# Robot vacuum and mop with dock

**Who it is for**
- Households with hard floors, rugs and pets that want clean floors daily without handling dust or dirty mops.

**What it is**
- A floor robot that vacuums and mops, with a dock that charges it, empties its dust, refills its water, and washes and dries its mops.

**The robot**
- Passes under furniture 110 mm off the floor, and turns between chair legs 400 mm apart.
- Drives at 0.25 m/s or more, crosses door sills of 15 mm, and never falls down stairs.
- Its fan builds at least 6,000 Pa.
- Along a wall, the mopped strip on one side reaches past the body, so that no dry edge is left.
- On rugs with 8 mm pile the mops stay clear of the pile.
- Runs for 2 hours on its quiet setting.

**The dock, with the robot parked**
- At most 400 mm wide, 520 mm deep and, shut, 650 mm high.
- At most 15 kg with dry tanks.
- Holds at least 4 l of clean water, 3 l of dirty water and 2.5 l of dust.
- Washes the mops with water of at least 50 °C, and dries them within 6 hours.

**Supply and safety**
- 230 V mains through a standard IEC 60320 C14 inlet; draws 950 W at most.
- Meets IEC 60335-1. A water leak must not reach live parts, and plastic around live parts must not carry a fire.

**Volume and cost**
- 300,000 a year.
- Middle of the market: cost matters, but after cleaning.
- We make components on our own lines, with our own toolroom. Tooling pays back at this volume, and a part used several times in one product is worth more to us than a special one. Motors, pumps, sensors and cells are bought in.
- Users change wearing parts themselves, with a screwdriver at most.

**Design reasoning**

**1. What the targets mean as loads**

I allow 4.1 kg for the robot, so 40 N, or about 20 N on each drive wheel. Two jobs size the wheels: a 15 mm sill and the slope into the dock. Heating and emptying size the mains side. A 900 W heater and a 650 W blower together would draw 1,550 W, so relays run them in turn.

**2. The robot parks tail first, under its tanks**

- Contacts, water inlet and both air ports sit in the fixed rear wall. Nose first, they would have to pass through the moving bumper.
- The mops are at the tail, so they arrive over the wash tray. A 5.5° slope lifts the floor plane to 30.5 mm at the pads' centres, 20 mm over the tray's floor. That is room for a ribbed washboard and the water.
- Tanks beside the robot would need 350 + 140 = 490 mm of width. I stack instead: a 159 mm bay, then dust bag and machinery, then two tanks side by side.

**3. Keeping the turret under 110 mm**

The lidar needs a free view above the body. On the 78.3 mm deck it would bring the top to 113 mm. I sink its seat to 62 mm, and the turret ends at 97 mm.

**4. Mopping up to the wall**

- Two 135 mm pads sit 68 mm either side of the middle. Their edges stop 39.5 mm short of the flank.
- A pad fixed far enough out would sweep a radius of 218 mm and need 436 mm to turn. So the right mop swings out by 62° on a 42.2 mm arm, and reaches 3.8 mm past the flank. Swung in, the pads sweep 2 × (125.1 + 67.5) = 385 mm.
- Its gear motor has a 0.08 N m slip clutch. Through 70:12 teeth that gives 0.47 N m, or 11 N at the pad, so a knock pushes the mop in.
- A separate lift motor per pad costs space and wiring. Instead a helical sleeve turns the spindle one way and raises it 10.5 mm when the motor reverses. A spring-steel band brakes the spindle so that the ramps can climb. Its grip is an estimate, to be tested.

**5. Geared drives from shared parts**

One 12-tooth pinion serves five motors, and one cluster gear is used nine times. All are acetal, module 0.6. For the mops I assume a friction of 0.6.

| Drive | Ratio | Needs | Has |
|---|---|---|---|
| Wheel | 57:1 | 20 N × 28.7 mm = 0.57 N m on a 15 mm sill | 0.37 rated, 0.7 peak |
| Mop | 46:1 left, 47:1 right | 4 N × 0.6 × 47.5 mm + 0.035 drag = 0.15 N m | 0.22 left, 0.25 right |
| Swing | 5.8:1 after the gear motor | 4 N × 0.6 × 42.2 mm = 0.10 N m | 0.26 N m |
| Roller | 10.5:1 | carpet drag, to be tested | 0.07 N m at 1,200 rpm |
| Side brush | 43:1 | bristle drag, to be tested | 0.045 N m at 180 rpm |

- The left mop uses a worm, which lets its motor lie flat. The right motor stands on its swinging case.
- Each wheel axle runs in a sintered bush and in its nylon gear cover. Each wheel arm drops about 30 mm, and a spring keeps the tyre on the floor.
- A sintered steel weight in the nose keeps the caster down when the wet pads are lifted.

**6. One path for dust, another for water**

- Roller, bin, filter and fan lie in line. The dock's blower pulls the bin empty through a flap and a rear port into a bag. The bag's box is ribbed and its mouth is propped by a lid, because it stands under suction.
- 900 W heats 900 / (4.19 × 35) = 6 ml/s from 15 to 50 °C, so the pump must be held below that flow, as the water cools on its way to the pads.
- Tank valves open on spigots in the deck. Ribs with a lead-in guide the tanks down.
- A probe stops the pumps before the tray runs over. Holes in the floor of the pump pan let a leak out, 41 mm below the heater's terminals.

**7. Plastics follow heat and fire**

- ABS for skins and ducts; PC-ABS for the chassis, which carries everything.
- Nylon for gear covers and for the gear cases of mops and roller, where shafts and pins bear.
- Flame-retardant grades for dock frame, blower housing, supply hood, back panel, inlet cover, tower shell, tank deck, base, bay liner and the dock's air and dryer ducts.
- The heater may reach 85 °C, so it stands in a glass-filled PBT tray, off the ABS base.

**8. Making**

- At 300,000 a year nearly every plastic piece is injection moulded, with at least 0.5° of draft on most walls along the pull.
- Stand pipes and roller tube are sawn from extruded tube. A moulded 198 mm bore would open by 3.5 mm from draft alone.
- Axles and worm are turned, charging plates and bumper springs stamped, foam seals die cut.
- Both dock tanks come from one mould.
- Five circuit boards are made to our own layouts. Motors, pumps, fan, lidar, camera, battery, heater and mains supply are bought.

**9. Assembly, leads and service**

1. Build wheel, roller, brush and mop units aside.
2. Fit the wheel, roller and brush units to the chassis from below, then mops, fan, ducts and water tank from above.
3. Fit bumper, boards and leads. The lidar's lead has a loop, so it is plugged with the top shell held beside the robot.
4. Close the top shell. Fit battery and bottom cover from below.
5. In the dock, fit machinery to the frame and slide frame, bay and tank deck into the tower shell from behind. Set this on the base and close the back.

- Hoses are silicone tube on nipples. Leads to moving units keep slack.
- Without tools the user removes bin, roller, tanks, dust bag, and pads with their magnetic carriers. The side brush has one screw. It comes off before the battery's cover, which has six.

**10. Check against the brief**

| Target | Verdict |
|---|---|
| Under 110 mm | Met: 97 mm |
| Turns within 400 mm | Met narrowly, mop in: the pads stand out past the round body and sweep 385 mm; only the side brush's soft bristles reach further |
| 0.25 m/s | Met: 80 rpm × π × 70 mm = 0.29 m/s |
| 15 mm sill | Missed until trials settle the tyre's lugs: peak torque suffices, grip is unproven. Friction alone would have to be 28.7 / (35 − 15) = 1.4, more than rubber gives, so the lugs must hook the edge; trials on sills have to find the depth that does, and deeper lugs run louder |
| Stairs | To be tested: four cliff sensors at nose and flanks, and a fifth at the tail, without which the robot could back off a step unseen. It looks down between the pads, 10 mm clear of them and 160 mm behind the axles. The worst straight edge is one met backward at 51°: tail and flank sensors see it only 160 − 117.5 × tan 51° = 15 mm before a wheel gets there. So the robot backs at 0.1 m/s at most and stops within 10 mm: 5 mm in 0.05 s of reaction, 5 mm in braking at 1 m/s². The controller ignores the tail's sensor only over the last 150 mm into the dock, where the wheels are already on the ramp. Spray from the pads may still blind it. A stairwell's corner can pass between tail and flank sensors: a wheel then goes over the step 35 mm before the flank's sensor gets there, and only its drop switch stops the robot. Trials must show that the robot stays up, and a cliff sensor behind each wheel must close this gap, with the right mop swung in whenever the robot backs |
| 6,000 Pa | Met at the fan: rated 7,000 Pa |
| Mop past the flank | Met: 3.8 mm, right side only; how closely the robot follows a wall is to be tested |
| Clear of 8 mm pile | To be tested: lifted pads clear the floor by 9.5 mm if they hang level, but play in their stems may use up the spare 1.5 mm at the rim: 0.25 / 11.2 × 67.5 = 1.5 mm from the stem alone. So the pads need a closer stem or a higher lift |
| 2 hours, quiet | To be tested: 75 Wh allows 37 W |
| 400 × 520 × 650 mm | Met: 350 × 457 × 591 mm |
| 15 kg | Met: 13.9 kg. All in plain ABS it would be 13.3 kg; the flame-retardant grade is up to 15% denser, which adds 0.15 × 3.9 = 0.6 kg on the mouldings that need it |
| 4 l clean | Met: 22,100 mm² × 200 mm = 4.4 l |
| 3 l dirty | Met: about 3.7 l at the float |
| 2.5 l dust | Met: 204 × 126 × 119 mm bag, about 3 l |
| 50 °C wash | To be tested, at less than 6 ml/s: 5 ml/s would leave the heater at 15 + 900 / (4.19 × 5) = 58 °C |
| Dry in 6 hours | To be tested: 40 W heater |
| 230 V by C14 inlet, 950 W | Not shown yet, even if charging and drying pause while water heats: 900 W plus 13 W of pumps is 913 W, but a heater 5% over its rating, as IEC 60335-1 allows, makes it 958 W. It must be bought to draw at most 950 − 13 = 937 W, less the power supply's losses |
| IEC 60335-1, leaks, fire | To be tested: tank deck, base, bay liner, tower shell and the dock's air and dryer ducts lie near the mains parts, where plain ABS would carry a fire. So they are moulded in the back panel's flame-retardant ABS, which costs more; the fire test must confirm them. Two of the tank deck's three hose nipples stand over the blower's housing: a spill test must show that no leak enters by the slot for its lead, or the slot needs a seal |
| Wearing parts | Met for roller, brush, pads, filter, bag and battery: a screwdriver at most |
| Cost at 300,000 a year | Not costed |

Four changes that this table asks for before release are not yet in the model: its tyre lugs are 2.7 mm deep, which no trial has settled; the pads' stems and lift are as first drawn; no cliff sensor looks down close behind either wheel; and the heater is specified as 900 W, without an upper limit.

Trade-offs I accept:

- The tail is light, so a wet pad may bear only about 2.5 N of its spring's 4 N.
- The bumper moves only fore and aft, and the turret is fixed. Flanks and overhangs rely on sensors.
- The open dock lid reaches about 50 mm behind the back, so the dock stands that far from the wall.
- A few mould edges shut at under 2° and need hardened inserts.

design.py (build123d, millimetres) builds the pieces and their assembly, and ends with product, the parts list, where each made piece names the folder of its shop programs. Its other words: bodies: what moves as one, the first standing still; joins: how the copies of a body hold; joints: a tree, each at 0 in the pose drawn; stops: copies that meet at the end of a range; couples: gears, screws, belts and cables; followers: pushed along until they touch; springs: their two ends; cables: drawn only; order: each copy with the way it comes from, and how far; show: about six seconds of the product at work; bends: pressed aside as the other moves; limbs: a latch, tab or flap that bends as part of its piece; yearly: how many are made in a year; spec: the ratings, loads, sizes and flows of such a product; drives: what moves each axis. Part 1 of 6:

FILE: design.py
"""Robot vacuum and mop with a washing, emptying and charging dock."""

from functools import cache
from math import acos, atan, atan2, copysign, cos, degrees, hypot, pi, radians, sin, sqrt, tan

from build123d import *


# ---------------------------------------------------------------- modelling aids
DRAFT, FREE_DRAFT = 0.5, 1  # on every wall along the pull; on hidden round walls, which have room for more
SHUT_OFF = 4  # the lean of edges along which cavity and core shut on each other
SHUT_LEAN = tan(radians(SHUT_OFF))
COVE, DOCK_COVE, RIB_COVE = 1, 1.5, 0.6  # inside corners: half the wall of robot and dock; less at ribs and in tight corners
ADD, CUT, KEEP = Mode.ADD, Mode.SUBTRACT, Mode.INTERSECT
PLANES = {"z": (Plane.XY, 1), "x": (Plane.YZ, 1), "y": (Plane.XZ, -1)}  # outlines lie in (x, y), (y, z), (x, z)


def polar(radius, angle, centre=(0, 0)):
    return centre[0] + radius * cos(radians(angle)), centre[1] + radius * sin(radians(angle))


def bearing(a, b):
    return degrees(atan2(b[1] - a[1], b[0] - a[0]))


def rim(radius, angle):
    """A place on the robot's round, by its angle from the nose toward the robot's left."""
    return polar(radius, angle - 90)


def paired(*places):
    return [(side * x, *rest) for x, *rest in places for side in (1, -1)]


def apex(a, to_a, b, to_b):
    """The place at two given distances from a and b, left of the line from a to b."""
    base = hypot(b[0] - a[0], b[1] - a[1])
    return polar(to_a, bearing(a, b) + degrees(acos((to_a**2 + base**2 - to_b**2) / (2 * to_a * base))), a)


def mitre(before, after, by):
    """The shift of a corner whose two sides, with these normals, move out by so much."""
    return polar(by / cos(radians((after - before + 180) % 360 - 180) / 2), before + ((after - before + 180) % 360 - 180) / 2)


def hull(*circles):
    """An outline: a belt laid anticlockwise round circles (place, radius); a negative radius is a hollow."""
    return tuple((*place, radius) for place, radius in circles)


def outline(*corners, r=0):
    """An outline through corners (x, y) or (x, y, radius), anticlockwise."""
    circles = []
    for before, corner, after in zip(corners[-1:] + corners[:-1], corners, corners[1:] + corners[:1]):
        a, b = bearing(before, corner) - 90, bearing(corner, after) - 90
        radius = (corner[2] if len(corner) > 2 else r) * (1 if (b - a) % 360 < 180 else -1)
        dx, dy = mitre(a, b, -radius)
        circles.append((corner[0] + dx, corner[1] + dy, radius))
    return tuple(circles)


def symmetric(*corners, r=0):
    """An outline from its half at +x, listed from -y to +y."""
    return outline(*corners, *((-x, *rest) for x, *rest in reversed(corners) if x), r=r)


def rect(x0, x1, y0, y1, r=0):
    (x0, x1), (y0, y1) = sorted((x0, x1)), sorted((y0, y1))
    return outline((x0, y0), (x1, y0), (x1, y1), (x0, y1), r=r)


def tile(place, width, height, r=0, turn=0):
    corners = [(width / 2 * i, height / 2 * j) for i, j in ((-1, -1), (1, -1), (1, 1), (-1, 1))]
    return outline(*(polar(hypot(*c), bearing((0, 0), c) + turn, place) for c in corners), r=r)


def disc(place, d):
    return hull((place, d / 2))


def discs(places, d):
    return [disc(place, d) for place in places]


def slot(a, b, width):
    return hull((a, width / 2), (b, width / 2))


def hexagon(flats):
    return outline(*(polar(flats / sqrt(3), 60 * k) for k in range(6)))


def profile(shape, grow=0):
    """The sketch of an outline, grown or shrunk all round."""
    if len(shape) == 1:
        return Face(Wire.make_circle(shape[0][2] + grow, Plane((*shape[0][:2], 0))))
    normals = [bearing(a, b) - degrees(acos((a[2] - b[2]) / hypot(b[0] - a[0], b[1] - a[1]))) for a, b in zip(shape, shape[1:] + shape[:1])]
    corners = []
    for (x, y, r), before, after in zip(shape, normals[-1:] + normals[:-1], normals):
        radius = max(r + grow, 0.2) if r > 0 else min(r + grow, -0.2) if r < 0 else 0
        dx, dy = mitre(before, after, r + grow - radius) if radius != r + grow else (0, 0)
        sweep = (after - before) % 360 if r > 0 else -((before - after) % 360)
        corners.append([polar(radius, before + sweep * k, (x + dx, y + dy)) for k in ((0, 0.5, 1) if r else (0,))])
    edges = []
    for corner, following in zip(corners, corners[1:] + corners[:1]):
        edges += [Edge.make_three_point_arc(*corner)] if len(corner) == 3 else []
        edges.append(Edge.make_line(corner[-1], following[0]))
    return Face(Wire(edges))


def block(shape, start, end, grow=0, draft=DRAFT, along="z", edge=0):
    """An outline extruded from start to end. It narrows by its draft, and its far edge may be rounded."""
    plane, sign = PLANES[along]
    near, shrink = profile(shape, grow).moved(Pos(0, 0, sign * start)), abs(end - start) * tan(radians(draft))
    way = 1 if sign * end > sign * start else -1
    if not draft:
        solid = Solid.extrude(near, (0, 0, sign * (end - start)))
    elif len(shape) == 1:
        radius = shape[0][2] + grow
        solid = Solid.make_cone(radius, radius - shrink, abs(end - start), Plane((*shape[0][:2], sign * start), z_dir=(0, 0, way)))
    else:
        solid = Solid.make_loft([near.outer_wire(), profile(shape, grow - shrink).moved(Pos(0, 0, sign * end)).outer_wire()], ruled=True)
    if edge:
        solid = solid.fillet(edge, solid.faces().sort_by(Axis.Z)[-(way > 0)].edges())
    return solid.moved(plane.location)


def pad(shapes, start, end, mode=ADD, **how):
    """Adds one outline, or a list of them, to the part that is being built."""
    add([block(shape, start, end, **how) for shape in (shapes if isinstance(shapes, list) else [shapes])], mode=mode)


def pocket(shapes, mouth, floor, **how):
    pad(shapes, mouth, floor, CUT, **how)


def bore(places, d, mouth, floor, along="z"):
    """Plain round holes, without draft."""
    pocket(discs(places, d), mouth, floor, draft=0, along=along)


def inside_corners(part, level=None, along="z"):
    """The edges along which two faces meet in a hollow corner: all of them, or those on one level."""
    sides = {}
    for face in part.faces():
        for edge in face.edges():
            if level is None or all(abs(tuple(edge @ k)["xyz".index(along)] - level) < 0.01 for k in (0, 0.5)):
                sides.setdefault(edge, []).append((face.normal_at(edge @ 0.5), edge % 0.5))
    return ShapeList(edge for edge, ((normal, tangent), *others) in sides.items() if others and normal.cross(others[0][0]).dot(tangent) < -0.5)


def turned(*corners, at=(0, 0)):
    """A half section (radius, z) revolved about an upright axis."""
    section = Face(Wire.make_polygon([(0, r, z) for r, z in corners]))
    return Solid.revolve(section, 360, Axis.Z).moved(Pos(*at))


def bosses(places, root, top, screw, along="z"):
    """Bosses with a pilot hole for a thread-forming screw."""
    pad(discs(places, BOSS[screw]), root, top, along=along)
    pilots(places, top, top + (PILOT_DEPTH[screw] if top < root else -PILOT_DEPTH[screw]), screw, along)


def standing(section, places, along="z"):
    """Copies of a turned half section (radius, level) at places."""
    plane, sign = PLANES[along]
    return [turned(*((r, sign * level) for r, level in section), at=place).moved(plane.location) for place in places]


def sockets(places, d, mouth, floor, along="z"):
    """Seats and bearings: a lead-in, a drafted length, and a land that is true to size."""
    way = 1 if floor > mouth else -1
    land = floor - way * SEAT_LAND
    wide = d / 2 + abs(land - mouth) * tan(radians(DRAFT))
    return standing([(0, mouth), (wide + 0.3, mouth), (wide, mouth + way * 0.3), (d / 2, land), (d / 2, floor), (0, floor)], places, along)


def socket(places, d, mouth, floor, along="z"):
    add(sockets(places, d, mouth, floor, along), mode=CUT)


def web(angle, upper, lower, centre=(0, 0)):
    """A radial web between two levels (inner radius, outer radius, thickness, z); each of its faces has a draft of its own."""
    ends = [profile(tile(polar((r0 + r1) / 2, angle, centre), r1 - r0, thick, turn=angle)).moved(Pos(0, 0, z)) for r0, r1, thick, z in (upper, lower)]
    return Solid.make_loft([end.outer_wire() for end in ends], ruled=True)


def pilot_holes(places, mouth, floor, screw, along="z"):
    radius, lead, taper = PILOT[screw] / 2, 0.45 if floor > mouth else -0.45, abs(floor - mouth) / 2 * tan(radians(DRAFT))
    return standing([(0, mouth), (radius + taper + 0.35, mouth), (radius + taper, mouth + lead), (radius - taper, floor), (0, floor)], places, along)


def pilots(places, mouth, floor, screw, along="z"):
    add(pilot_holes(places, mouth, floor, screw, along), mode=CUT)


def pillars(groups, back, root, d=8.4, along="z"):
    """Tall screw posts (places, top), cored from the back of the wall that they stand on."""
    posts, cores = [], []
    for places, top in groups:
        way = 1 if top > root else -1
        posts += [block(shape, root, top, along=along) for shape in discs(places, d)]
        cores += [block(shape, back, top - way * 10.5, along=along) for shape in discs(places, d - 3.4)]
        cores += pilot_holes(places, top, top - way * 11, LARGE, along)
    add(posts)
    add(cores, mode=CUT)


def hook(place, toward, width, root, catch, way=1, thick=1.2, barb=0.9, ramp=0):
    """A snap arm whose inner face stands at place; its barb reaches toward that angle, over a window in the plate. With a ramp it lets go when pulled."""
    face, end = Location((*place, 0), (0, 0, toward)), catch + way * (ramp + 0.6 + 2 * barb)
    taper = abs(end - root) * tan(radians(DRAFT))
    arm = web(0, (-thick, 0.3, width + 3, root), (taper - thick, 0.3 - taper, width - 0.4, end))  # as wide as its window at the root
    corners = [(-0.6, catch - way), (barb, catch - way), (barb, catch + way * (ramp + 0.5)), (0.1, end), (-0.6, end)]
    tooth = block(outline(*corners[::way]), 0.4 - width / 2, width / 2 - 0.4, draft=0, along="y")
    add([arm.moved(face), tooth.moved(face)])
    add(block(rect(-0.05, barb + 1.3, -width / 2 - 1.3, width / 2 + 1.3), root - way * 3, catch).moved(face), mode=CUT)
    if ramp:
        slope = [(0.15, catch - way * 0.05), (barb + 0.1, catch - way * 0.05), (barb + 0.1, catch + way * ramp)]
        add(block(outline(*slope[::way]), -width, width, draft=0, along="y").moved(face), mode=CUT)


# ---------------------------------------------------------------- screws, pins and gears
LARGE, SMALL = 2.9, 2.2  # thread-forming screws
PILOT, PILOT_DEPTH = {LARGE: 2.3, SMALL: 1.75}, {LARGE: 8.6, SMALL: 5.8}
BOSS, CLEAR = {LARGE: 6.2, SMALL: 4.8}, {LARGE: 3.2, SMALL: 2.5}
SEAT_LAND, PIN_CAP = 2.8, 0.9
MODULE, PRESSURE_ANGLE, BACKLASH = 0.6, 20, 0.1
PINION, WHEEL, AXLE_GEAR, ROLLER_GEAR, MOP_GEAR, SECTOR = 12, 42, 56, 36, 46, 70  # teeth
SHIFT = 0.3  # profile shift: out on the pinions, in on the wheels
GEAR_PIN, GEAR_BORE, PIN_SEAT = 2, 2.12, 1.97
WHEEL_FACE, PINION_FACE, IDLER_FACE = 3, 5, 4.8
CASE_WALL, CASE_FLOOR, CASE_DRAFT, GEAR_ROOM = 1.8, 2, 0.8, 0.8
MOTOR_D, MOTOR_SHAFT, MOTOR_BOSS, MOTOR_SCREWS, MOTOR_THREAD = 27.7, 2.3, 10, 16, 3.8  # the 300 series of can motors


def shift(teeth):
    return SHIFT if teeth == PINION else -SHIFT


def tip(teeth):
    return MODULE * (teeth / 2 + 1 + shift(teeth))


def centres(a, b):
    return MODULE * ((a + b) / 2 + shift(a) + shift(b))


def lobe(teeth):
    """Outer radius of a gear case round this gear."""
    return tip(teeth) + GEAR_ROOM + CASE_WALL


def meshed(place, teeth, angle, other, other_teeth):
    """The angle at which the other gear stands in mesh with this one."""
    line = bearing(place, other)
    return line + 180 - 180 / other_teeth - (angle - line) * teeth / other_teeth


@cache
def teeth_of(teeth):
    """The sketch of a spur gear; each involute flank is an arc through three of its points."""
    pitch, angle = MODULE * teeth / 2, radians(PRESSURE_ANGLE)
    base, root, top = pitch * cos(angle), tip(teeth) - 2.25 * MODULE, tip(teeth)
    thick = MODULE * (pi / 2 + 2 * shift(teeth) * tan(angle)) - BACKLASH / 2

    def half(r):
        roll = acos(min(base / r, 1))
        return degrees(thick / 2 / pitch + tan(angle) - angle - tan(roll) + roll)

    edges, radii = [], (root, (root + top) / 2, top)
    for k in range(teeth):
        middle, following = 360 * k / teeth, 360 * (k + 1) / teeth
        rise, fall = [polar(r, middle - half(r)) for r in radii], [polar(r, middle + half(r)) for r in radii[::-1]]
        edges += [Edge.make_three_point_arc(*rise), Edge.make_line(rise[-1], fall[0]),
                  Edge.make_three_point_arc(*fall), Edge.make_line(fall[-1], polar(root, following - half(root)))]
    return Face(Wire(edges))


def toothed(teeth, z0, z1):
    extrude(teeth_of(teeth).moved(Pos(0, 0, z0)), z1 - z0, dir=(0, 0, 1))


# ---------------------------------------------------------------- robot: sizes from the floor under its middle; its left is +x
R, HEIGHT = 175, 97
BAND_LOW, BAND_TOP, BAND_WALL = 20.5, 81.5, 2.2  # bumper and rear wall
BUMPER_END, SHELL_START, BUMPER_TRAVEL, STRIP_R, STRIP_LOW, STRIP_TOP = 2, 11, 3, 167.6, 18.1, BAND_LOW - 0.15
LID_R, LID_LOW, LIP_R, DECK_LOW, DECK_TOP = 164, 79.3, 168, 76.3, 78.3
WALL, THIN = 2.2, 0.6  # mouldings and sheet metal
FLOOR_LOW, FLOOR, FLOOR_R = BAND_LOW, BAND_LOW + WALL, 163.5  # the chassis' floor
BELLY, BELLY_R, BELLY_HALF = 10, 159.3, 103  # the bottom cover
LIDAR, TURRET_D, TURRET_HOLE, TURRET_BAND, TURRET_POSTS = (0, -60), 75, 88, 89.5, (-90, 30, 150)
LIDAR_SEAT, LIDAR_MOTOR, GUARD_FOOT, CAP_D = 62, (-42, -48), 75.3, TURRET_D - 4
LIDAR_SCREWS = [polar(36.5, a, LIDAR) for a in (-135, -45, 45, 110)]
GUARD_SCREWS = [polar(48.5, a, LIDAR) for a in (-160, -20, 80)]
KEYS, KEY_Y, KEY_PITCH, KEY_W = 3, -126, 20, 14
KEY_ROOT, KEY_ARM, SWITCH_H, KEY_GAP, KEY_ANGLE = KEY_Y + 14, 1, 5, 0.3, 2.5  # a key moves 0.59: the gap, and the 0.25 that close its switch
KEY_PINS = paired((KEY_PITCH / 2, KEY_ROOT + 2))
KEY_PLACES = [(KEY_PITCH * (k - 1), KEY_Y) for k in range(KEYS)]
BEZEL_W, BEZEL_H, BEZEL_Z, BEZEL_R, TRIM_W = 150, 43, 50.5, 12, 1.6
CAMERA_W, CAMERA_H, EYE_X, EYE_W, EYE_H = 66, 37, 61, 21, 36
WALL_EYE, SPEAKER_ANGLE, SPEAKER_X, SPEAKER_Z = -77, -101, -157, 52
LID_MAGNETS, LID_PEGS, KEEPER_D = paired((143, -24), (42, 128)), paired((118, -78), (58, -138)), 10
LID_DOWELS, LID_PEG, LID_SOCKET = paired((143, -12)), 4, DECK_TOP - 3.9
LID_SEAM, SEAM_GAP = symmetric((105, LIDAR[1], 15), (124, -48, 15), (200, -48), (200, 200)), 0.5  # round the rear lid

# Drive wheels
TRACK, TYRE_D, TYRE_W, LUGS, AXLE_D, AXLE_PLAY, AXLE_SEAT = 235, 70, 24, 18, 6, 0.04, 5
AXLE_Z, CASE_X = TYRE_D / 2, 131
PIVOT_Y, PIVOT_Z, PIVOT_D, WHEEL_DROP = -69.5, FLOOR_LOW, 4, 25  # 25 degrees are 30 mm
CAP_SCREWS = [(x, PIVOT_Y - 6.3) for x in (87, 105.5, 124)]
CASE_DEPTH = 14.5  # from the motor's face to the cover
W_MOTOR, W_PIVOT, W_HOOK = (-51, 7), (PIVOT_Y, PIVOT_Z - AXLE_Z), (-66, 35)  # in the gear case, from the axle
W_SECOND = polar(centres(PINION, AXLE_GEAR), 170)
W_FIRST = apex(W_SECOND, centres(PINION, WHEEL), W_MOTOR, centres(PINION, WHEEL))
W_SCREWS = [(-26, -19), (-56, -10.5), (19, -8)]
SPRING_X, SPRING_Z, SPRING_END = CASE_X + CASE_DEPTH + 1, AXLE_Z + W_HOOK[1], 26
SPRING_WIRE, SPRING_EYE = 0.8, 2.4
SPRING_FROM = W_HOOK[0] + (SPRING_EYE - SPRING_WIRE) / 2  # one hook lies in the lever's eye, the other round the peg of a post
WELL_TOP, BAY_TOP, POCKET_TOP = 72, 57, 52.2  # roofs over wheel, wheel motor, and roller and battery

# Roller
ROLLER_Y, ROLLER_D, ROLLER_FROM, ROLLER_TO, VANES, ROLLER_TWIST, ROLLER_FLOAT = -24, 34, -85, 73, 6, 20, 3.7
ROLLER_Z, TUBE_D, TUBE_BORE = ROLLER_D / 2, 18, 14
HOOD_X, HOOD_END, HOOD_FRONT, HOOD_REAR, HOOD_LOW, HOOD_TOP = 80, -92, -45, -3, 6, 38
THROAT_HALF, THROAT_LOW, THROAT_TOP = 34, 29, 44
R_DEPTH, R_MOTOR = 10.6, (-12, 41)  # in the gear case, from the roller's axis
R_FIRST = polar(centres(PINION, WHEEL), -22, R_MOTOR)
R_IDLER = apex((0, 0), centres(WHEEL, ROLLER_GEAR), R_FIRST, centres(PINION, WHEEL))
R_SCREWS, R_LUGS = [(13.5, 19.5), (-23.5, 34.5), (-13.6, -5)], [(-21.5, 5), (17.6, 6)]
GUARD_HOOKS = (-55, 45)

# Side brush and caster
BRUSH, BRUSH_ANGLE, BRUSH_ARM, BRUSH_REACH = (-106, -97), -58, 36, 68
B_SECOND = polar(centres(PINION, WHEEL), 40)  # in the gear case, which hangs upside down
B_FIRST = polar(centres(PINION, WHEEL), 40, B_SECOND)
B_MOTOR = polar(centres(PINION, WHEEL), 33, B_FIRST)
B_SCREWS = [polar(17.2, 128), polar(16.2, -53, B_FIRST)]
B_LUGS = [(21.5, -7), (53.5, 20)]
BRUSH_FACE = FLOOR_LOW + CASE_DEPTH
CASTER, CASTER_TRAIL, CASTER_D, CASTER_W, CASTER_CUP, CASTER_ROOF = (0, -133), 6, 26, 20, 44, 30

# Mops
MOP, PAD_D, PAD_HOLE, PAD_THICK, CARRIER_Z, CARRIER_D = (68, 105), 135, 36, 6, 5, 118  # a pad is 1 thicker than its room, so the floor bears on its spring
MOP_LIFT, LIFT_TURN, STEM_FLATS = 10.5, 130, 7
SPINDLE_D, SPINDLE_LOW, LUG_Z, LUG_D, SLEEVE_D, SLEEVE_LOW, SLEEVE_TOP = 12, 10.5, 35, 3, 20, 28.2, 49
MOP_CASE_LOW, MOP_CASE_TOP, MOP_GEAR_Z, MOP_PIN_Z = 23, 51, 38.6, 36.8
WORM_D, WORM_L, WORM_Z = 7.2, 11, MOP_GEAR_Z + IDLER_FACE / 2
L_IDLER = polar(centres(WHEEL, MOP_GEAR), 120, MOP)
WORM_Y = L_IDLER[1] + MODULE * (WHEEL / 2 - SHIFT) + WORM_D / 2
WORM_FACE, WORM_REACH, WORM_END = L_IDLER[0] - 17.5, 18.3, L_IDLER[0] + 6.1  # the case's side; from the motor's face to the mesh; the bush's cradle
WORM_TILT = atan(MODULE / WORM_D)  # the worm lies aslant by its lead angle, so that its thread runs along the idler's straight teeth
WORM_FRAME = Plane((L_IDLER[0], WORM_Y, WORM_Z), x_dir=(0, -1, 0), z_dir=(cos(WORM_TILT), 0, -sin(WORM_TILT))).offset(-WORM_REACH).location
WORM_BUSH, WORM_BUSH_AT = (5, 3.6, 7, 0.8), WORM_REACH + WORM_L / 2 + 0.1  # across, long, and the same of its flange
L_SCREWS = [polar(18, -60, MOP), (43.7, 108.8), (73.5, 137.5)]
L_LUGS = [polar(19.4, -112, MOP), polar(19.4, 12, MOP)]
SWING, SWING_ARM = 62, centres(WHEEL, MOP_GEAR) + centres(PINION, WHEEL)
RIGHT_MOP, SWING_HOME = (-MOP[0], MOP[1]), 64
SWING_PIVOT = polar(-SWING_ARM, SWING_HOME, RIGHT_MOP)
S_IDLER = polar(centres(PINION, WHEEL), SWING_HOME, SWING_PIVOT)
S_FIRST = polar(centres(PINION, WHEEL), SWING_HOME - 66, SWING_PIVOT)
S_MOTOR = polar(centres(PINION, WHEEL), SWING_HOME + 8, S_FIRST)
S_SCREWS = [polar(17.4, SWING_HOME + 96, S_IDLER), polar(16.6, -20, S_FIRST), polar(17.8, -5, RIGHT_MOP)]
SWING_MOTOR_ANGLE, TRUNNION, SPIGOT = 208, 8, 22
TRUNNION_LOW, PIVOT_WASHER = FLOOR_LOW - 0.15, 0.5  # a washer under the lower trunnion takes the pad's thrust into the chassis' floor
SWING_MOTOR = polar(centres(PINION, SECTOR), SWING_MOTOR_ANGLE, SWING_PIVOT)
BRACKET_Z, BRACKET_SCREWS = 55.2, [(-126, 48), (-139, 60)]

# Air and water
BIN_CORNERS = (100, 2.2, 4), (100, 33.2, 6), (52, 52, 10)
BIN_WELL = symmetric(*BIN_CORNERS)
BIN_TOP, OUTLET_HALF, OUTLET_LOW, OUTLET_TOP = 75.5, 33, 58, 70
EMPTY_X, EMPTY_Z, EXHAUST_X = 112, 36, -70  # the ports in the rear wall
FAN, FAN_D, FAN_LOW, FAN_TOP, FAN_INLET, FAN_OUTLET = (0, 93), 72, 24.7, 56, 30, 167
FAN_SCREWS = [(47, 64), (-44, 78), (-12, 141)]
DUCT_TOP, EXHAUST_SCREWS, EMPTY_SCREWS = 51, [(-32, 140.6), (-96.4, 138)], [(70.4, 73.2), (128.4, 100)]
TANK = outline((62, 60), (104, 46), (150, 46), (150, 68), (104, 124), (38, 124), (51, 76), r=7)
TANK_LOW, TANK_TOP, TANK_SCREWS = 56.5, 73.5, [(156, 38), (91, 131.5)]
DOSER, DOSER_SCREWS = (136, 62), [(121.5, 53), (150.5, 71)]
NOZZLES, NOZZLE_TOP, OVERFLOW = [(50, 76), (-46, 90)], 29, (69, 80)  # all three drip onto a pad

# Boards, sensors and fixings
BOARD_Z, BOARD_THICK, SHIELD_TOP, SHIELD_FOOT = 58, 1.6, 69.5, 2
SWITCH_Z = SHIELD_TOP + BOARD_THICK + SWITCH_H
MAIN_CORNERS = ((-103, -71), (-117, -92), (-78, -132), (-42, -148), (42, -148), (78, -132), (117, -92), (103, -71),
                (66, -62), (46, -62), (42, -88), (22, -105), (-22, -105), (-42, -88), (-46, -62), (-66, -62))
MAIN_BOARD = outline(*MAIN_CORNERS, r=3)
BOARD_SCREWS, BOARD_POSTS = paired((62, -68), (15, -143)), paired((90, -84))
KEY_BOARD, KEY_SCREWS = tile((0, KEY_Y), 68, 22, 2), paired((30, KEY_Y - 6))
SENSOR_BOARD, SENSOR_SCREWS = rect(-90, -62, -42, -12, 2), [(-86, -16), (-66, -38)]
SHELL_SEAT, SHELL_POSTS, SHELL_PILLARS = 70, paired((56, -92), (119, -58)), [(-38, 157), (80, 142), (-155, 56), (158, 20)]
COVER_SCREWS, COVER_HEAD, COVER_SEAT = [*paired((92, 14), (31, -109)), (100, -108), (0, 57)], 12.6, 15.2
BUMPER_SCREWS = [rim(165, a) for a in (-84, -54, 54, 84)]
BARRIERS = [(x, y + 12.5) for x, y in BUMPER_SCREWS[1:3]]
LEAF_ANGLE, LEAF_R, LEAF_THICK, LEAF_SEAT = 24, 166.7, 0.6, 23
CLIFFS, CARPET = [(39, -148, 15), (-39, -148, -15), (158, -35, 90), (-158, -35, 90), (0, 160, 0)], (-37, -124)  # the last looks down between the pads
BATTERY, BATTERY_SIZE = (0, -78.5), (134, 38, 38)
PANEL_HALF, PANEL_TOP, CONTACT_X, CONTACT_Z, INLET_Z, REAR_BOARD_Y = 42, 74, 22, 46, 34, 165.6
REAR_SCREWS, DOCKING_Z, DOCKING_BACK = paired((16, 60.5)), 67.8, 169.4
DOCKING_EYE = tile((0, DOCKING_Z), 28, 6, 2.5)
WALL_PEGS = [(-150.4, rim(R, WALL_EYE)[1] + dy) for dy in (0, 4.5)]
WEIGHT, WEIGHT_H, WEIGHT_SCREWS, WEIGHT_BORE = tile((58, -120), 44, 30, 3), 20, [(46, -120), (70, -120)], 6.5
PLUG_BAY, PLUG_BAY_TOP, BATTERY_PLUG = rect(66, 82, -97.5, -82, 2), 42, (75.5, -90)  # the pack is plugged in here, from below


# ---------------------------------------------------------------- robot: skin
def band(inset):
    """The robot's round body, so far inside its skin; the wall's inside has more draft than its outside."""
    draft = FREE_DRAFT if inset > 2 else DRAFT
    radius = R - inset - (BEZEL_Z - BAND_LOW) * tan(radians(DRAFT))
    return block(disc((0, 0), 2 * radius), BAND_LOW - 5, BAND_TOP + 5, grow=(BEZEL_Z - BAND_LOW + 5) * tan(radians(draft)), draft=draft)


def band_ring():
    """Wall and rim of bumper and top shell; the rim falls toward the lid."""
    top_r, inside = R - (BAND_TOP - BAND_LOW) * tan(radians(DRAFT)), R - BAND_WALL - (BEZEL_Z - BAND_LOW) * tan(radians(DRAFT))
    lining = [(inside + (BEZEL_Z - z) * tan(radians(FREE_DRAFT)), z) for z in (DECK_TOP + 0.3, BAND_LOW)]
    ring = turned((R, BAND_LOW), (top_r, BAND_TOP), (top_r - 2.6, BAND_TOP), (LIP_R, LID_LOW + 0.5), (LIP_R, DECK_TOP + 0.3), *lining)
    return ring.fillet(1.2, [ring.edges().filter_by(GeomType.CIRCLE).group_by(Axis.Z)[-1].sort_by(SortBy.RADIUS)[-1]])


BEZEL = tile((0, BEZEL_Z), BEZEL_W, BEZEL_H, BEZEL_R)
CAMERA_PANE = tile((0, BEZEL_Z), CAMERA_W, CAMERA_H, 8)
EYE_PANES = {side: tile((side * EYE_X, BEZEL_Z), EYE_W, EYE_H, 9) for side in (1, -1)}
WALL_PANE = tile((rim(R, WALL_EYE)[1], BEZEL_Z), 20, 27, 9)


def make_bumper():
    angles = [bearing((0, 0), place) for place in BUMPER_SCREWS]
    with BuildPart() as bumper:
        add(band_ring())
        pocket(rect(-200, 200, BUMPER_END, 200), BAND_LOW, BAND_TOP + 1, draft=-DRAFT)
        pocket(BEZEL, -R, -150, grow=0.25, along="y")
        pocket(WALL_PANE, -R, -160, grow=0.15, along="x")
        # screw bosses on webs, each with a shoe that rides on the chassis; the front two are the flags of the light barriers
        add([web(a, (LIP_R - 0.1, R - 1.6, 2.2, DECK_TOP + 0.5), (LIP_R - 1.2, R - 1.6, 1.15, BAND_LOW)) for a in angles])
        pad(discs(BUMPER_SCREWS, BOSS[SMALL]), BAND_LOW, 29)
        pad(discs(BUMPER_SCREWS, BOSS[SMALL]), BAND_LOW, STRIP_TOP)
        pad([rect(x - 0.7, x + 0.7, y, y + 11) for x, y in BUMPER_SCREWS], FLOOR + 0.1, 28.5)
        pilots(BUMPER_SCREWS, STRIP_TOP, BAND_LOW + PILOT_DEPTH[SMALL], SMALL)
    return bumper.part


def make_bumper_strip():
    """It hooks under the chassis; its chamfer rides up a sill of 20."""
    with BuildPart() as strip:
        pad(disc((0, 0), 2 * (R - 0.6)), STRIP_TOP, STRIP_LOW, draft=50)
        pocket(disc((0, 0), 2 * STRIP_R), STRIP_LOW - 1, BAND_LOW)
        pocket(rect(-200, 200, BUMPER_END - 1, 200), STRIP_LOW - 1, BAND_LOW)
        pad([tile(polar(166, bearing((0, 0), p)), 9, 12, 2, bearing((0, 0), p)) for p in BUMPER_SCREWS], STRIP_TOP, BAND_LOW - 2)
        bore(BUMPER_SCREWS, CLEAR[SMALL], BAND_LOW, STRIP_LOW)
        bore(BUMPER_SCREWS, BOSS[SMALL] + 1.6, STRIP_LOW - 1, BAND_LOW - 2)
    return strip.part


def curved_plate(shape, outer, inner, grow=0, along="y", side=-1):
    """A plate that follows the robot's round, between two depths under its skin."""
    start, end = side * 140, side * (R + 2)
    return (block(shape, start, end, grow=grow + 0.2, along=along) & band(outer)) - band(inner)


def make_bezel():
    with BuildPart() as bezel:
        add(curved_plate(BEZEL, BAND_WALL + 0.05, BAND_WALL + 1.5, 1.5))  # glued behind the bumper's wall
        add(curved_plate(BEZEL, 0.5, BAND_WALL + 0.5, -TRIM_W - 0.1))
        for pane in (CAMERA_PANE, *EYE_PANES.values()):
            add(block(pane, -R, -150, grow=0.25, along="y") - band(BAND_WALL), mode=CUT)
            pocket(pane, -R, -150, grow=-1.4, along="y")
        dots = [(x, BEZEL_Z + 2.6 * j) for x, in paired(*((36 + 2.5 * i,) for i in range(6))) for j in range(-6, 7)]
        add([block(disc((x, z), 1.4), -R, 1.1 - sqrt(R**2 - x**2), draft=0, along="y") for x, z in dots], mode=CUT)
    return bezel.part


def make_bezel_trim():
    with BuildPart() as trim:
        add(curved_plate(BEZEL, -0.2, BAND_WALL))
        pocket(BEZEL, -R - 2, -150, grow=0.25 - TRIM_W, along="y")
    return trim.part


def pane(shape, **how):
    with BuildPart() as window:
        add(curved_plate(shape, 0.6, BAND_WALL - 0.05, **how))
    return window.part


def make_camera_window():
    return pane(CAMERA_PANE)


def make_left_eye_window():
    return pane(EYE_PANES[1])


def make_right_eye_window():
    with BuildPart() as window:
        add(mirror(make_left_eye_window(), Plane.YZ, mode=Mode.PRIVATE))
    return window.part


def make_wall_window():
    with BuildPart() as window:
        add(curved_plate(WALL_PANE, 0.2, BAND_WALL + 0.5, along="x"))
        add(curved_plate(WALL_PANE, BAND_WALL + 0.05, BAND_WALL + 1.2, 1.5, along="x"))
        add(block(WALL_PANE, -160, -R, grow=-1.6, along="x") & band(1.9), mode=CUT)
    return window.part


LIDAR_WELL = hull((LIDAR, 41.5), (LIDAR_MOTOR, 15))
EMPTY_PORT = tile((EMPTY_X, EMPTY_Z), 24, 20, 5)


def make_top_shell():
    with BuildPart() as shell:
        add(band_ring())
        add(turned((160, DECK_LOW), (R - 1.6, DECK_LOW), (R - 1.6, DECK_TOP + 0.8), (LIP_R, DECK_TOP + 0.8), (LIP_R, DECK_TOP), (160, DECK_TOP)))
        pad([tile((side * 170, SHELL_START), 7.4, 5.4) for side in (1, -1)], DECK_LOW, FLOOR + 0.3)
        pad(rect(-200, 200, SHELL_START, 200), BAND_LOW - 1, BAND_TOP + 1, KEEP)
        pad([rect(side * 160, side * 171.9, BUMPER_END + 0.6, SHELL_START + 1.4) for side in (1, -1)], FLOOR + 0.3, DECK_TOP)  # tongues behind the bumper's gaps
        pocket(rect(-169.6, 169.6, BUMPER_END + 2.2, SHELL_START + 4), FLOOR, DECK_LOW)
        gussets = symmetric((171.1, FLOOR), (171.1 - (DECK_LOW - FLOOR) * SHUT_LEAN, DECK_LOW))  # inside the tongues' front edges
        add(block(gussets, -8, SHELL_START, draft=0, along="y") & block(rect(-R, R, -6, BUMPER_END + 3.4), FLOOR, DECK_LOW), mode=CUT)
        pad(disc((0, 0), 2 * LIP_R - 0.8), DECK_LOW, DECK_TOP, draft=0)
        pocket([tile((x * 1.025, y * 1.025 + 1.5), 8, 9, 2) for x, y in BUMPER_SCREWS], DECK_TOP, DECK_LOW)  # for the bumper's webs
        pocket(rect(-PANEL_HALF, PANEL_HALF, 155, 185), BAND_LOW, PANEL_TOP + 0.2, grow=0.4, draft=SHUT_OFF)  # for the rear panel
        pocket(BIN_WELL, DECK_TOP, DECK_LOW)
        pad(LIDAR_WELL, DECK_LOW, LIDAR_SEAT - 1.8, grow=1.7, draft=3)
        pad(discs(GUARD_SCREWS, 10), DECK_LOW, 73.5)
        pad(discs(GUARD_SCREWS, BOSS[SMALL]), 73.5, 70)
        pad(discs(LIDAR_SCREWS, BOSS[SMALL]), LIDAR_SEAT - 1.8, 57)
        pocket(LIDAR_WELL, DECK_TOP, LIDAR_SEAT, draft=3)
        pocket([slot(polar(40, bearing(LIDAR, p), LIDAR), p, 6.8) for p in GUARD_SCREWS], DECK_TOP, GUARD_FOOT)
        pocket(hull(((0, -60), 20), (LIDAR_MOTOR, 12.6)), LIDAR_SEAT, 58)  # for the lidar's motor and lead
        pilots(GUARD_SCREWS, GUARD_FOOT, 69, SMALL)
        pilots(LIDAR_SCREWS, LIDAR_SEAT, 56, SMALL)
        pad(discs(SHELL_POSTS + SHELL_PILLARS, 10), DECK_LOW, SHELL_SEAT)
        pocket(discs(SHELL_POSTS + SHELL_PILLARS, 6.8), DECK_TOP, SHELL_SEAT + 2)
        bore(SHELL_POSTS + SHELL_PILLARS, CLEAR[LARGE], SHELL_SEAT + 2, SHELL_SEAT)
        pad(discs(LID_MAGNETS, 9) + discs(LID_PEGS + LID_DOWELS, LID_PEG + 3.4), DECK_LOW, LID_SOCKET)
        socket(LID_PEGS + LID_DOWELS, LID_PEG, DECK_TOP, LID_SOCKET)
        bore(LID_MAGNETS, 6.1, DECK_TOP, DECK_TOP - 2.6)
        pocket(slot(KEY_PLACES[0], KEY_PLACES[-1], KEY_W + 0.8), DECK_TOP, DECK_LOW)
        pad(discs(KEY_PINS, 1.6), DECK_LOW, DECK_LOW - 1.6)  # locate the keys
        pad([tile((x, 100), 1.4, 84) for x in (-46, 54)], DECK_LOW, DECK_LOW - 0.6)
        pocket(EMPTY_PORT, R, 110, along="y")
        pocket([tile((EXHAUST_X + dx, 28 + 3.6 * k), 19, 1.9, 0.6) for dx in (-11, 11) for k in range(6)], 170, 140, along="y")
        speaker_y = rim(R, SPEAKER_ANGLE)[1]
        pocket([tile((speaker_y + 3.2 * k, SPEAKER_Z), 1.6, 2 * sqrt(8.5**2 - (3.2 * k) ** 2), 0.6) for k in range(-2, 3)], -R, -166, along="x")
    return shell.part


def make_top_lid():
    """It lifts off, over the bin."""
    with BuildPart() as lid:
        pad(disc((0, 0), 2 * LID_R), LID_LOW, BAND_TOP, edge=1.2)
        pad(LID_SEAM, LID_LOW, BAND_TOP, KEEP, grow=-SEAM_GAP / 2)
        pocket(disc(LIDAR, TURRET_HOLE), BAND_TOP, LID_LOW)
        pad([tile(polar(150, a), 1.4, 16, turn=a) for a in range(0, 181, 60)] + [tile(p, 16, 1.4) for p in paired((75, -52))], LID_LOW, DECK_TOP)  # feet
        pad(discs(LID_DOWELS, LID_PEG - 0.3), LID_LOW, LID_SOCKET + 0.3, edge=0.5)  # they locate it
        bore(LID_DOWELS, 1.6, LID_SOCKET, LID_LOW)
    return lid.part


def make_front_lid():
    with BuildPart() as lid:
        pad(disc((0, 0), 2 * LID_R), LID_LOW, BAND_TOP, edge=1.2)
        pocket(LID_SEAM, BAND_TOP, LID_LOW, grow=SEAM_GAP / 2)
        pocket([disc(LIDAR, TURRET_HOLE), slot(KEY_PLACES[0], KEY_PLACES[-1], KEY_W + 0.6)], BAND_TOP, LID_LOW)
        pad([tile(polar(150, a), 1.4, 16, turn=a) for a in (210, 240, 300, 330)] + [tile(p, 16, 1.4) for p in paired((75, -68))], LID_LOW, DECK_TOP)  # feet
        pad(discs(LID_PEGS, LID_PEG + 0.2), LID_LOW, LID_SOCKET + 0.3, edge=0.3)  # pressed into the deck
        bore(LID_PEGS, 2, LID_SOCKET, LID_LOW)
    return lid.part


def make_keeper():  # the steel that a magnet holds
    with BuildPart() as keeper:
        pad(disc((0, 0), KEEPER_D), 0, THIN, draft=0)
    return keeper.part


def make_keys():
    """Three caps, each on two springy arms from a bar that is glued under the deck."""
    pill, low = slot(KEY_PLACES[0], KEY_PLACES[-1], KEY_W), DECK_LOW - KEY_ARM
    with BuildPart() as keys:
        pad(pill, low, BAND_TOP, edge=0.6)
        pad([rect(x + dx - 1.5, x + dx + 1.5, KEY_Y + KEY_W / 2 - 2, KEY_ROOT + 1) for x, _ in KEY_PLACES for dx in (-2.6, 2.6)], low, DECK_LOW - 0.1)
        pad(rect(-KEY_PITCH - 6, KEY_PITCH + 6, KEY_ROOT, KEY_ROOT + 4, 1), low - 0.6, DECK_LOW)
        ends = [rect(side * (KEY_PITCH / 2 + 1.7), side * (KEY_PITCH + KEY_W), KEY_Y - KEY_W, KEY_Y + KEY_W) for side in (1, -1)]
        add([block(pill, low, BAND_TOP - 1.5, grow=-1.3, edge=RIB_COVE) & block(cap, low - 0.1, BAND_TOP - 1.5, edge=RIB_COVE)
             for cap in (tile((0, KEY_Y), KEY_PITCH - 3.4, 2 * KEY_W), *ends)], mode=CUT)
        pad(discs(KEY_PLACES, 3), BAND_TOP - 1.5, SWITCH_Z + KEY_GAP)  # plungers
        bore(KEY_PINS, 1.7, DECK_LOW, low - 0.6)
        pocket([tile((x, KEY_Y), 1, KEY_W + 2) for x, in paired((KEY_PITCH / 2,))], BAND_TOP, low)
    return keys.part


def make_turret_guard():
    band_r = TURRET_D / 2
    with BuildPart() as guard:
        pad(disc(LIDAR, TURRET_D), TURRET_BAND, HEIGHT, edge=1, draft=1.2)
        pocket(disc(LIDAR, TURRET_D - 4), TURRET_BAND, HEIGHT - 2.4, draft=2, edge=COVE)
        pocket(disc(LIDAR, TURRET_D - 3.6), HEIGHT, HEIGHT - 0.6, draft=0)
        add(turned((band_r + 1, GUARD_FOOT), (band_r + 3.5, GUARD_FOOT), (band_r + 3.4, 80), (band_r + 2.6, 80.8), (band_r + 1.1, 80.8), at=LIDAR))
        add([web(a, (band_r - 1.9, band_r - 0.05, 4.6, TURRET_BAND + 0.1), (band_r - 1.7, band_r + 2.2, 4.3, GUARD_FOOT), LIDAR) for a in TURRET_POSTS])
        add([web(a, (band_r - 1.9, band_r - 0.25, upper, TURRET_BAND - high), (band_r - 1.85, band_r - 0.3, lower, TURRET_BAND - low), LIDAR)
             for a in TURRET_POSTS for upper, high, lower, low in ((8, -0.1, 5.2, 0.7), (5.8, -0.1, 4.4, 2))])  # the posts blend into the band
        pad([slot(polar(42.4, bearing(LIDAR, p), LIDAR), p, 6) for p in GUARD_SCREWS], GUARD_FOOT, GUARD_FOOT + 1.7)
        bore(GUARD_SCREWS, CLEAR[SMALL], GUARD_FOOT + 2, GUARD_FOOT)
    return guard.part


def make_turret_cap():
    with BuildPart() as cap:
        pad(disc((0, 0), CAP_D), 0, THIN, draft=0)
    return cap.part


REAR_PANEL = symmetric((PANEL_HALF, BAND_LOW), (PANEL_HALF - (PANEL_TOP - BAND_LOW) * SHUT_LEAN, PANEL_TOP))
CONTACT_FACE = sqrt(R**2 - CONTACT_X**2) - 0.4


def make_rear_panel():
    with BuildPart() as panel:
        add(curved_plate(REAR_PANEL, 0, BAND_WALL + 0.3, -0.1, side=1))
        add(curved_plate(rect(-PANEL_HALF - 4, PANEL_HALF + 4, FLOOR + 0.3, PANEL_TOP + 1.9), BAND_WALL + 0.15, BAND_WALL + 1.9, side=1))
        add(block(REAR_PANEL, 160, R, grow=-2, along="y") & block(rect(-R, R, FLOOR + 2, BAND_TOP), 160, R, along="y") & band(2.4), mode=CUT)
        bosses(REAR_SCREWS, 173, REAR_BOARD_Y + BOARD_THICK, SMALL, "y")
        pocket([tile(p, 12.4, 18.4) for p in paired((CONTACT_X, CONTACT_Z))], R, CONTACT_FACE - 0.6, along="y")
        pocket([tile(p, 5, 1.4) for p in paired((CONTACT_X, CONTACT_Z + 8.5))], R, 165, along="y")
        bore([(0, INLET_Z)], 9, R + 1, 165, "y")
        pocket(DOCKING_EYE, R + 1, 165, grow=0.2, along="y")
    return panel.part


def make_bottom_cover():
    plan = symmetric((170, -170), (170, -77.5), (BELLY_HALF, -77.5, 3), (BELLY_HALF, 27, 6), (42, 34, 50), (0, 70, 7))
    with BuildPart() as cover:
        add(turned((0, BELLY), (144, BELLY), (BELLY_R - 0.5, 14.6), (BELLY_R, FLOOR_LOW), (0, FLOOR_LOW)))
        add([web(a - 90, (BELLY_R - 3, FLOOR_R + 0.8, 2.2, FLOOR_LOW), (BELLY_R - 3, FLOOR_R + 0.7, 2.1, 19.2))
             + web(a - 90, (BELLY_R - 3, FLOOR_R + 0.7, 2.1, 19.2), (BELLY_R - 3, BELLY_R - 0.6, 1.9, 14.5)) for a in (-9, 9)])  # skids for sills
        pad(plan, FLOOR_LOW, BELLY, KEEP, draft=3)
        room = turned((0, BELLY + 2), (143.7, BELLY + 2), (BELLY_R - 2.2, 16.1), (BELLY_R - 1.8, FLOOR_LOW), (0, FLOOR_LOW))
        add(room & block(plan, FLOOR_LOW, BELLY, grow=-1.8, draft=3), mode=CUT)
        pocket([rect(side * 79, side * 132, -81.2, -62) for side in (1, -1)], FLOOR_LOW, 13.6, grow=0.3, draft=SHUT_OFF)  # for the pivot caps
        pocket([rect(side * 97, side * 110, -58, -29) for side in (1, -1)], FLOOR_LOW, 17.5, grow=0.2, draft=SHUT_OFF)  # for the wheel motors, when they drop
        pocket(BRUSH_SEAT, FLOOR_LOW, 16.3, grow=0.85, draft=SHUT_OFF)
        pocket(tile(rim(156, -41), 64, 14, turn=-41), FLOOR_LOW, 16.3, grow=0.25, draft=SHUT_OFF)  # the side brush's gear case reaches into the rim
        pad(discs(COVER_SCREWS, 10), BELLY + 2, COVER_SEAT)
        pocket(discs(COVER_SCREWS, 6.8), BELLY, COVER_HEAD)
        bore(COVER_SCREWS, CLEAR[LARGE], COVER_HEAD, COVER_SEAT)
        pad([tile((x, BATTERY[1]), 1.4, 34) for x in (-50, -17, 17, 50)], BELLY + 2, POCKET_TOP - BATTERY_SIZE[2])
        skid = outline((-88, BELLY + 1), (-88, BELLY + 0.2), (HOOD_FRONT - 12, 6.2), (HOOD_FRONT - 8, 6.2), (HOOD_FRONT - 7.9, BELLY + 1))
        add([block(skid, x - 2, x + 2, draft=0, along="x") & block(tile((x, -70), 2, 40), BELLY + 1, 5, draft=2) for x in (-72, -36, 0, 36, 72)])  # lead a sill under the roller's guard
        pocket(rect(HOOD_END - 2, 95.5, HOOD_FRONT - 7.5, 1.4, 3), BELLY, BELLY + 2)
        pocket([disc(CASTER, CASTER_CUP + 3), disc(BRUSH, 18), disc(CARPET, 15)], BELLY, 18)
        pocket([tile(c[:2], 17, 7, 2, c[2]) for c in CLIFFS[:2]], BELLY, 16)
    return cover.part


# ---------------------------------------------------------------- gears and gear cases
def make_motor_pinion():
    with BuildPart() as pinion:
        toothed(PINION, 0, PINION_FACE)
        bore([(0, 0)], MOTOR_SHAFT - 0.06, 0, PINION_FACE)
        pocket(disc((0, 0), MOTOR_SHAFT + 0.5), 0, 0.3, draft=45)
    return pinion.part


def make_cluster_gear():
    with BuildPart() as gear:
        toothed(WHEEL, 0, WHEEL_FACE)
        add(turned((3, 0), (9.8, 0), (9.7, 1.2), (3.1, 1.2)), mode=CUT)
        toothed(PINION, WHEEL_FACE, WHEEL_FACE + PINION_FACE)
        bore([(0, 0)], GEAR_BORE, 0, WHEEL_FACE + PINION_FACE)
    return gear.part


def webbed(teeth, z0, z1, hub):
    """A gear whose web is cored from its upper face."""
    toothed(teeth, z0, z1)
    inner = tip(teeth) - 3.2
    add(turned((hub, z1), (hub + 0.1, z0 + 2), (inner - 0.1, z0 + 2), (inner, z1)), mode=CUT)


def make_idler_gear():
    with BuildPart() as gear:
        webbed(WHEEL, 0, IDLER_FACE, 2.8)
        bore([(0, 0)], GEAR_BORE, 0, IDLER_FACE)
    return gear.part


def motor_screws(place, toward):
    return [polar(MOTOR_SCREWS / 2, bearing(place, toward) + turn, place) for turn in (90, -90)]


def motor_seat(place, toward, z0, z1):
    bore([place], MOTOR_BOSS + 0.15, z0, z1)
    bore(motor_screws(place, toward), 2.8, z0, z1)

def gear_case(shape, low, depth, screws, cove=CASE_WALL / 2):
    """A cup with screw bosses along its wall; both sides of the wall are drafted toward its rim."""
    taper = (depth - low) * tan(radians(CASE_DRAFT))
    pad(shape, low, depth, grow=taper, draft=CASE_DRAFT)
    pocket(shape, depth, low + CASE_FLOOR, grow=-CASE_WALL, draft=CASE_DRAFT, edge=cove)
    pad(discs(screws, BOSS[SMALL] - 0.4), low, depth, grow=taper, draft=CASE_DRAFT)
    pilots(screws, depth, depth - PILOT_DEPTH[SMALL], SMALL)


def feet(places):
    """Bosses that stand on the chassis' floor and are screwed from below."""
    pad(discs(places, BOSS[LARGE]), FLOOR, FLOOR + 10)
    pilots(places, FLOOR, FLOOR + PILOT_DEPTH[LARGE], LARGE)


def gear_cover(shape, depth, screws, pins, uncapped=()):
    """Its blind holes bear the free ends of the gear pins."""
    top = depth + CASE_FLOOR
    pad([shape, *discs(screws, BOSS[SMALL] + 0.4)], depth, top, draft=0)
    bore(screws, CLEAR[SMALL], depth, top)
    for place, gear_top in pins:
        if gear_top < depth - 0.5:  # a spacer holds the gear in its plane
            pad(disc(place, 4.4), depth, gear_top + 0.2, draft=FREE_DRAFT)
        if place not in uncapped:
            pad(disc(place, 4), top, top + PIN_CAP, draft=FREE_DRAFT)
        pocket(disc(place, GEAR_PIN + 0.18), gear_top, top)


def pin_seats(pins, low, end=0):
    """Blind seats: a pin that creeps loose is still shut in."""
    for place, gear_low in pins:
        if gear_low > low + CASE_FLOOR + 0.5:
            pad(disc(place, 4.4), low + CASE_FLOOR, gear_low - 0.2, draft=FREE_DRAFT)
        if gear_low - 8 < low:
            pad(disc(place, 4), low, low - PIN_CAP, draft=FREE_DRAFT)
        bore([place], PIN_SEAT, max(end, gear_low - 8), gear_low)


FIRST_Z, SECOND_Z, THIRD_Z, CLUSTER = 2.3, 6.3, 9.9, WHEEL_FACE + PINION_FACE  # planes of a three-stage train


# ---------------------------------------------------------------- drive wheels; z runs outward from the motor's face
WHEEL_CASE = hull(((0, 0), lobe(AXLE_GEAR)), (W_MOTOR, 13.6), (W_PIVOT, 5))
WHEEL_MID = TRACK / 2 - CASE_X
BUSH_D, BUSH_L, HUB_R, RIM_R, GATE_ROOM = 10, 10, 5, 29, 0.5


def make_left_wheel_case():
    with BuildPart() as case:
        gear_case(WHEEL_CASE, 0, CASE_DEPTH, W_SCREWS)
        pad(disc(W_PIVOT, 8.6), 0, CASE_DEPTH)
        socket([W_PIVOT], PIVOT_D - 0.065, 0, CASE_DEPTH)
        pad(disc((0, 0), BUSH_D + 4), 0, CASE_FLOOR - BUSH_L)
        socket([(0, 0)], BUSH_D - 0.08, CASE_FLOOR - BUSH_L, CASE_FLOOR)
        pin_seats([(W_FIRST, FIRST_Z), (W_SECOND, SECOND_Z)], 0)
        pocket(disc(W_SECOND, GEAR_PIN + 0.3), SECOND_Z, SEAT_LAND, draft=FREE_DRAFT)  # relieves the long seat
        motor_seat(W_MOTOR, W_FIRST, 0, CASE_FLOOR)
    return case.part


def make_left_wheel_cover():
    with BuildPart() as cover:
        pad(hull((W_HOOK, 3.6), ((-60, 8), 6)), CASE_DEPTH, CASE_DEPTH + CASE_FLOOR, draft=0)  # the spring's lever
        gear_cover(WHEEL_CASE, CASE_DEPTH, W_SCREWS, [(W_FIRST, FIRST_Z + CLUSTER), (W_SECOND, SECOND_Z + CLUSTER)])
        bore([W_HOOK], SPRING_EYE, CASE_DEPTH, CASE_DEPTH + CASE_FLOOR)
        bore([(0, 0)], AXLE_SEAT - 0.85, CASE_DEPTH, CASE_DEPTH + CASE_FLOOR)
        add(turned((2.5, CASE_DEPTH), (5, CASE_DEPTH), (4.6, CASE_DEPTH + GATE_ROOM), (2.9, CASE_DEPTH + GATE_ROOM)), mode=CUT)  # the axle gear's gate scar runs in it
    return cover.part


def mirrored(part, plane=Plane.YZ):
    with BuildPart() as other:
        add(part.mirror(plane))
    return other.part


def make_right_wheel_case():
    return mirrored(make_left_wheel_case())


def make_right_wheel_cover():
    return mirrored(make_left_wheel_cover())


AXLE_FROM, AXLE_HUB, AXLE_GEAR_SEAT, AXLE_JOURNAL, AXLE_TO = -19.5, -8.5, 2.3, CASE_DEPTH - 0.3, CASE_DEPTH + CASE_FLOOR


def make_axle():
    """Both seats are knurled; the journals run in the bush and the cover."""
    seat, journal, end = AXLE_SEAT / 2, (AXLE_D - AXLE_PLAY) / 2, (AXLE_SEAT - 1) / 2
    with BuildPart() as axle:
        add(turned((0, AXLE_FROM), (seat - 0.4, AXLE_FROM), (seat, AXLE_FROM + 0.4), (seat, AXLE_HUB), (journal, AXLE_HUB),
                   (journal, AXLE_GEAR_SEAT), (seat, AXLE_GEAR_SEAT), (seat, AXLE_JOURNAL - 0.5), (end, AXLE_JOURNAL),
                   (end, AXLE_TO - 0.3), (end - 0.3, AXLE_TO), (0, AXLE_TO)))
    return axle.part


def make_axle_gear():
    with BuildPart() as gear:
        webbed(AXLE_GEAR, THIRD_Z, AXLE_JOURNAL, 4.5)
        pad(disc((0, 0), 9), THIRD_Z, AXLE_GEAR_SEAT)
        socket([(0, 0)], AXLE_SEAT - 0.08, AXLE_GEAR_SEAT, AXLE_JOURNAL)  # the axle's knurl stands higher than the draft opens
    return gear.part


def make_wheel_hub():
    inner, outer, web = WHEEL_MID - TYRE_W / 2, WHEEL_MID + TYRE_W / 2, WHEEL_MID - 1
    with BuildPart() as hub:
        add(turned((0, AXLE_FROM - 1.5), (HUB_R - 0.2, AXLE_FROM - 1.5), (HUB_R, web - 2), (RIM_R - 2.2, web - 2), (RIM_R - 2, inner),
                   (RIM_R - 0.15, inner), (RIM_R, WHEEL_MID), (RIM_R - 0.15, outer), (RIM_R - 2, outer), (RIM_R - 2.2, web),
                   (HUB_R, web), (HUB_R - 0.1, AXLE_HUB), (0, AXLE_HUB)))
        fillet(inside_corners(hub.part, web) + inside_corners(hub.part, web - 2), COVE)
        pad([tile(polar(15.8, a), 23, 1.3, turn=a) for a in range(0, 360, 40)], web - 2, AXLE_FROM - 1)  # spokes
        socket([(0, 0)], AXLE_SEAT - 0.08, AXLE_HUB, AXLE_FROM - 1.5)
    return hub.part


def make_tyre():
    inner, outer, tread = WHEEL_MID - TYRE_W / 2, WHEEL_MID + TYRE_W / 2, TYRE_D / 2
    with BuildPart() as tyre:
        add(turned((RIM_R - 0.15, inner), (tread - 1.2, inner), (tread - 0.1, inner + 2), (tread, WHEEL_MID), (tread - 0.1, outer - 2),
                   (tread - 1.2, outer), (RIM_R - 0.15, outer), (RIM_R, WHEEL_MID)))
        for side, stagger in ((inner, 0), (outer, 0.5)):  # two staggered rows of lugs
            gaps = [360 * (k + stagger + 0.25) / LUGS for k in range(LUGS)]
            pocket([tile(polar(tread, a), 5.4, 4.4, turn=a) for a in gaps], side, WHEEL_MID + (-0.5 if side < WHEEL_MID else 0.5), draft=1)
    return tyre.part


def pivot_groove(x0, x1):
    return block(disc((PIVOT_Y, PIVOT_Z), PIVOT_D + 0.2), x0, x1, draft=0, along="x")
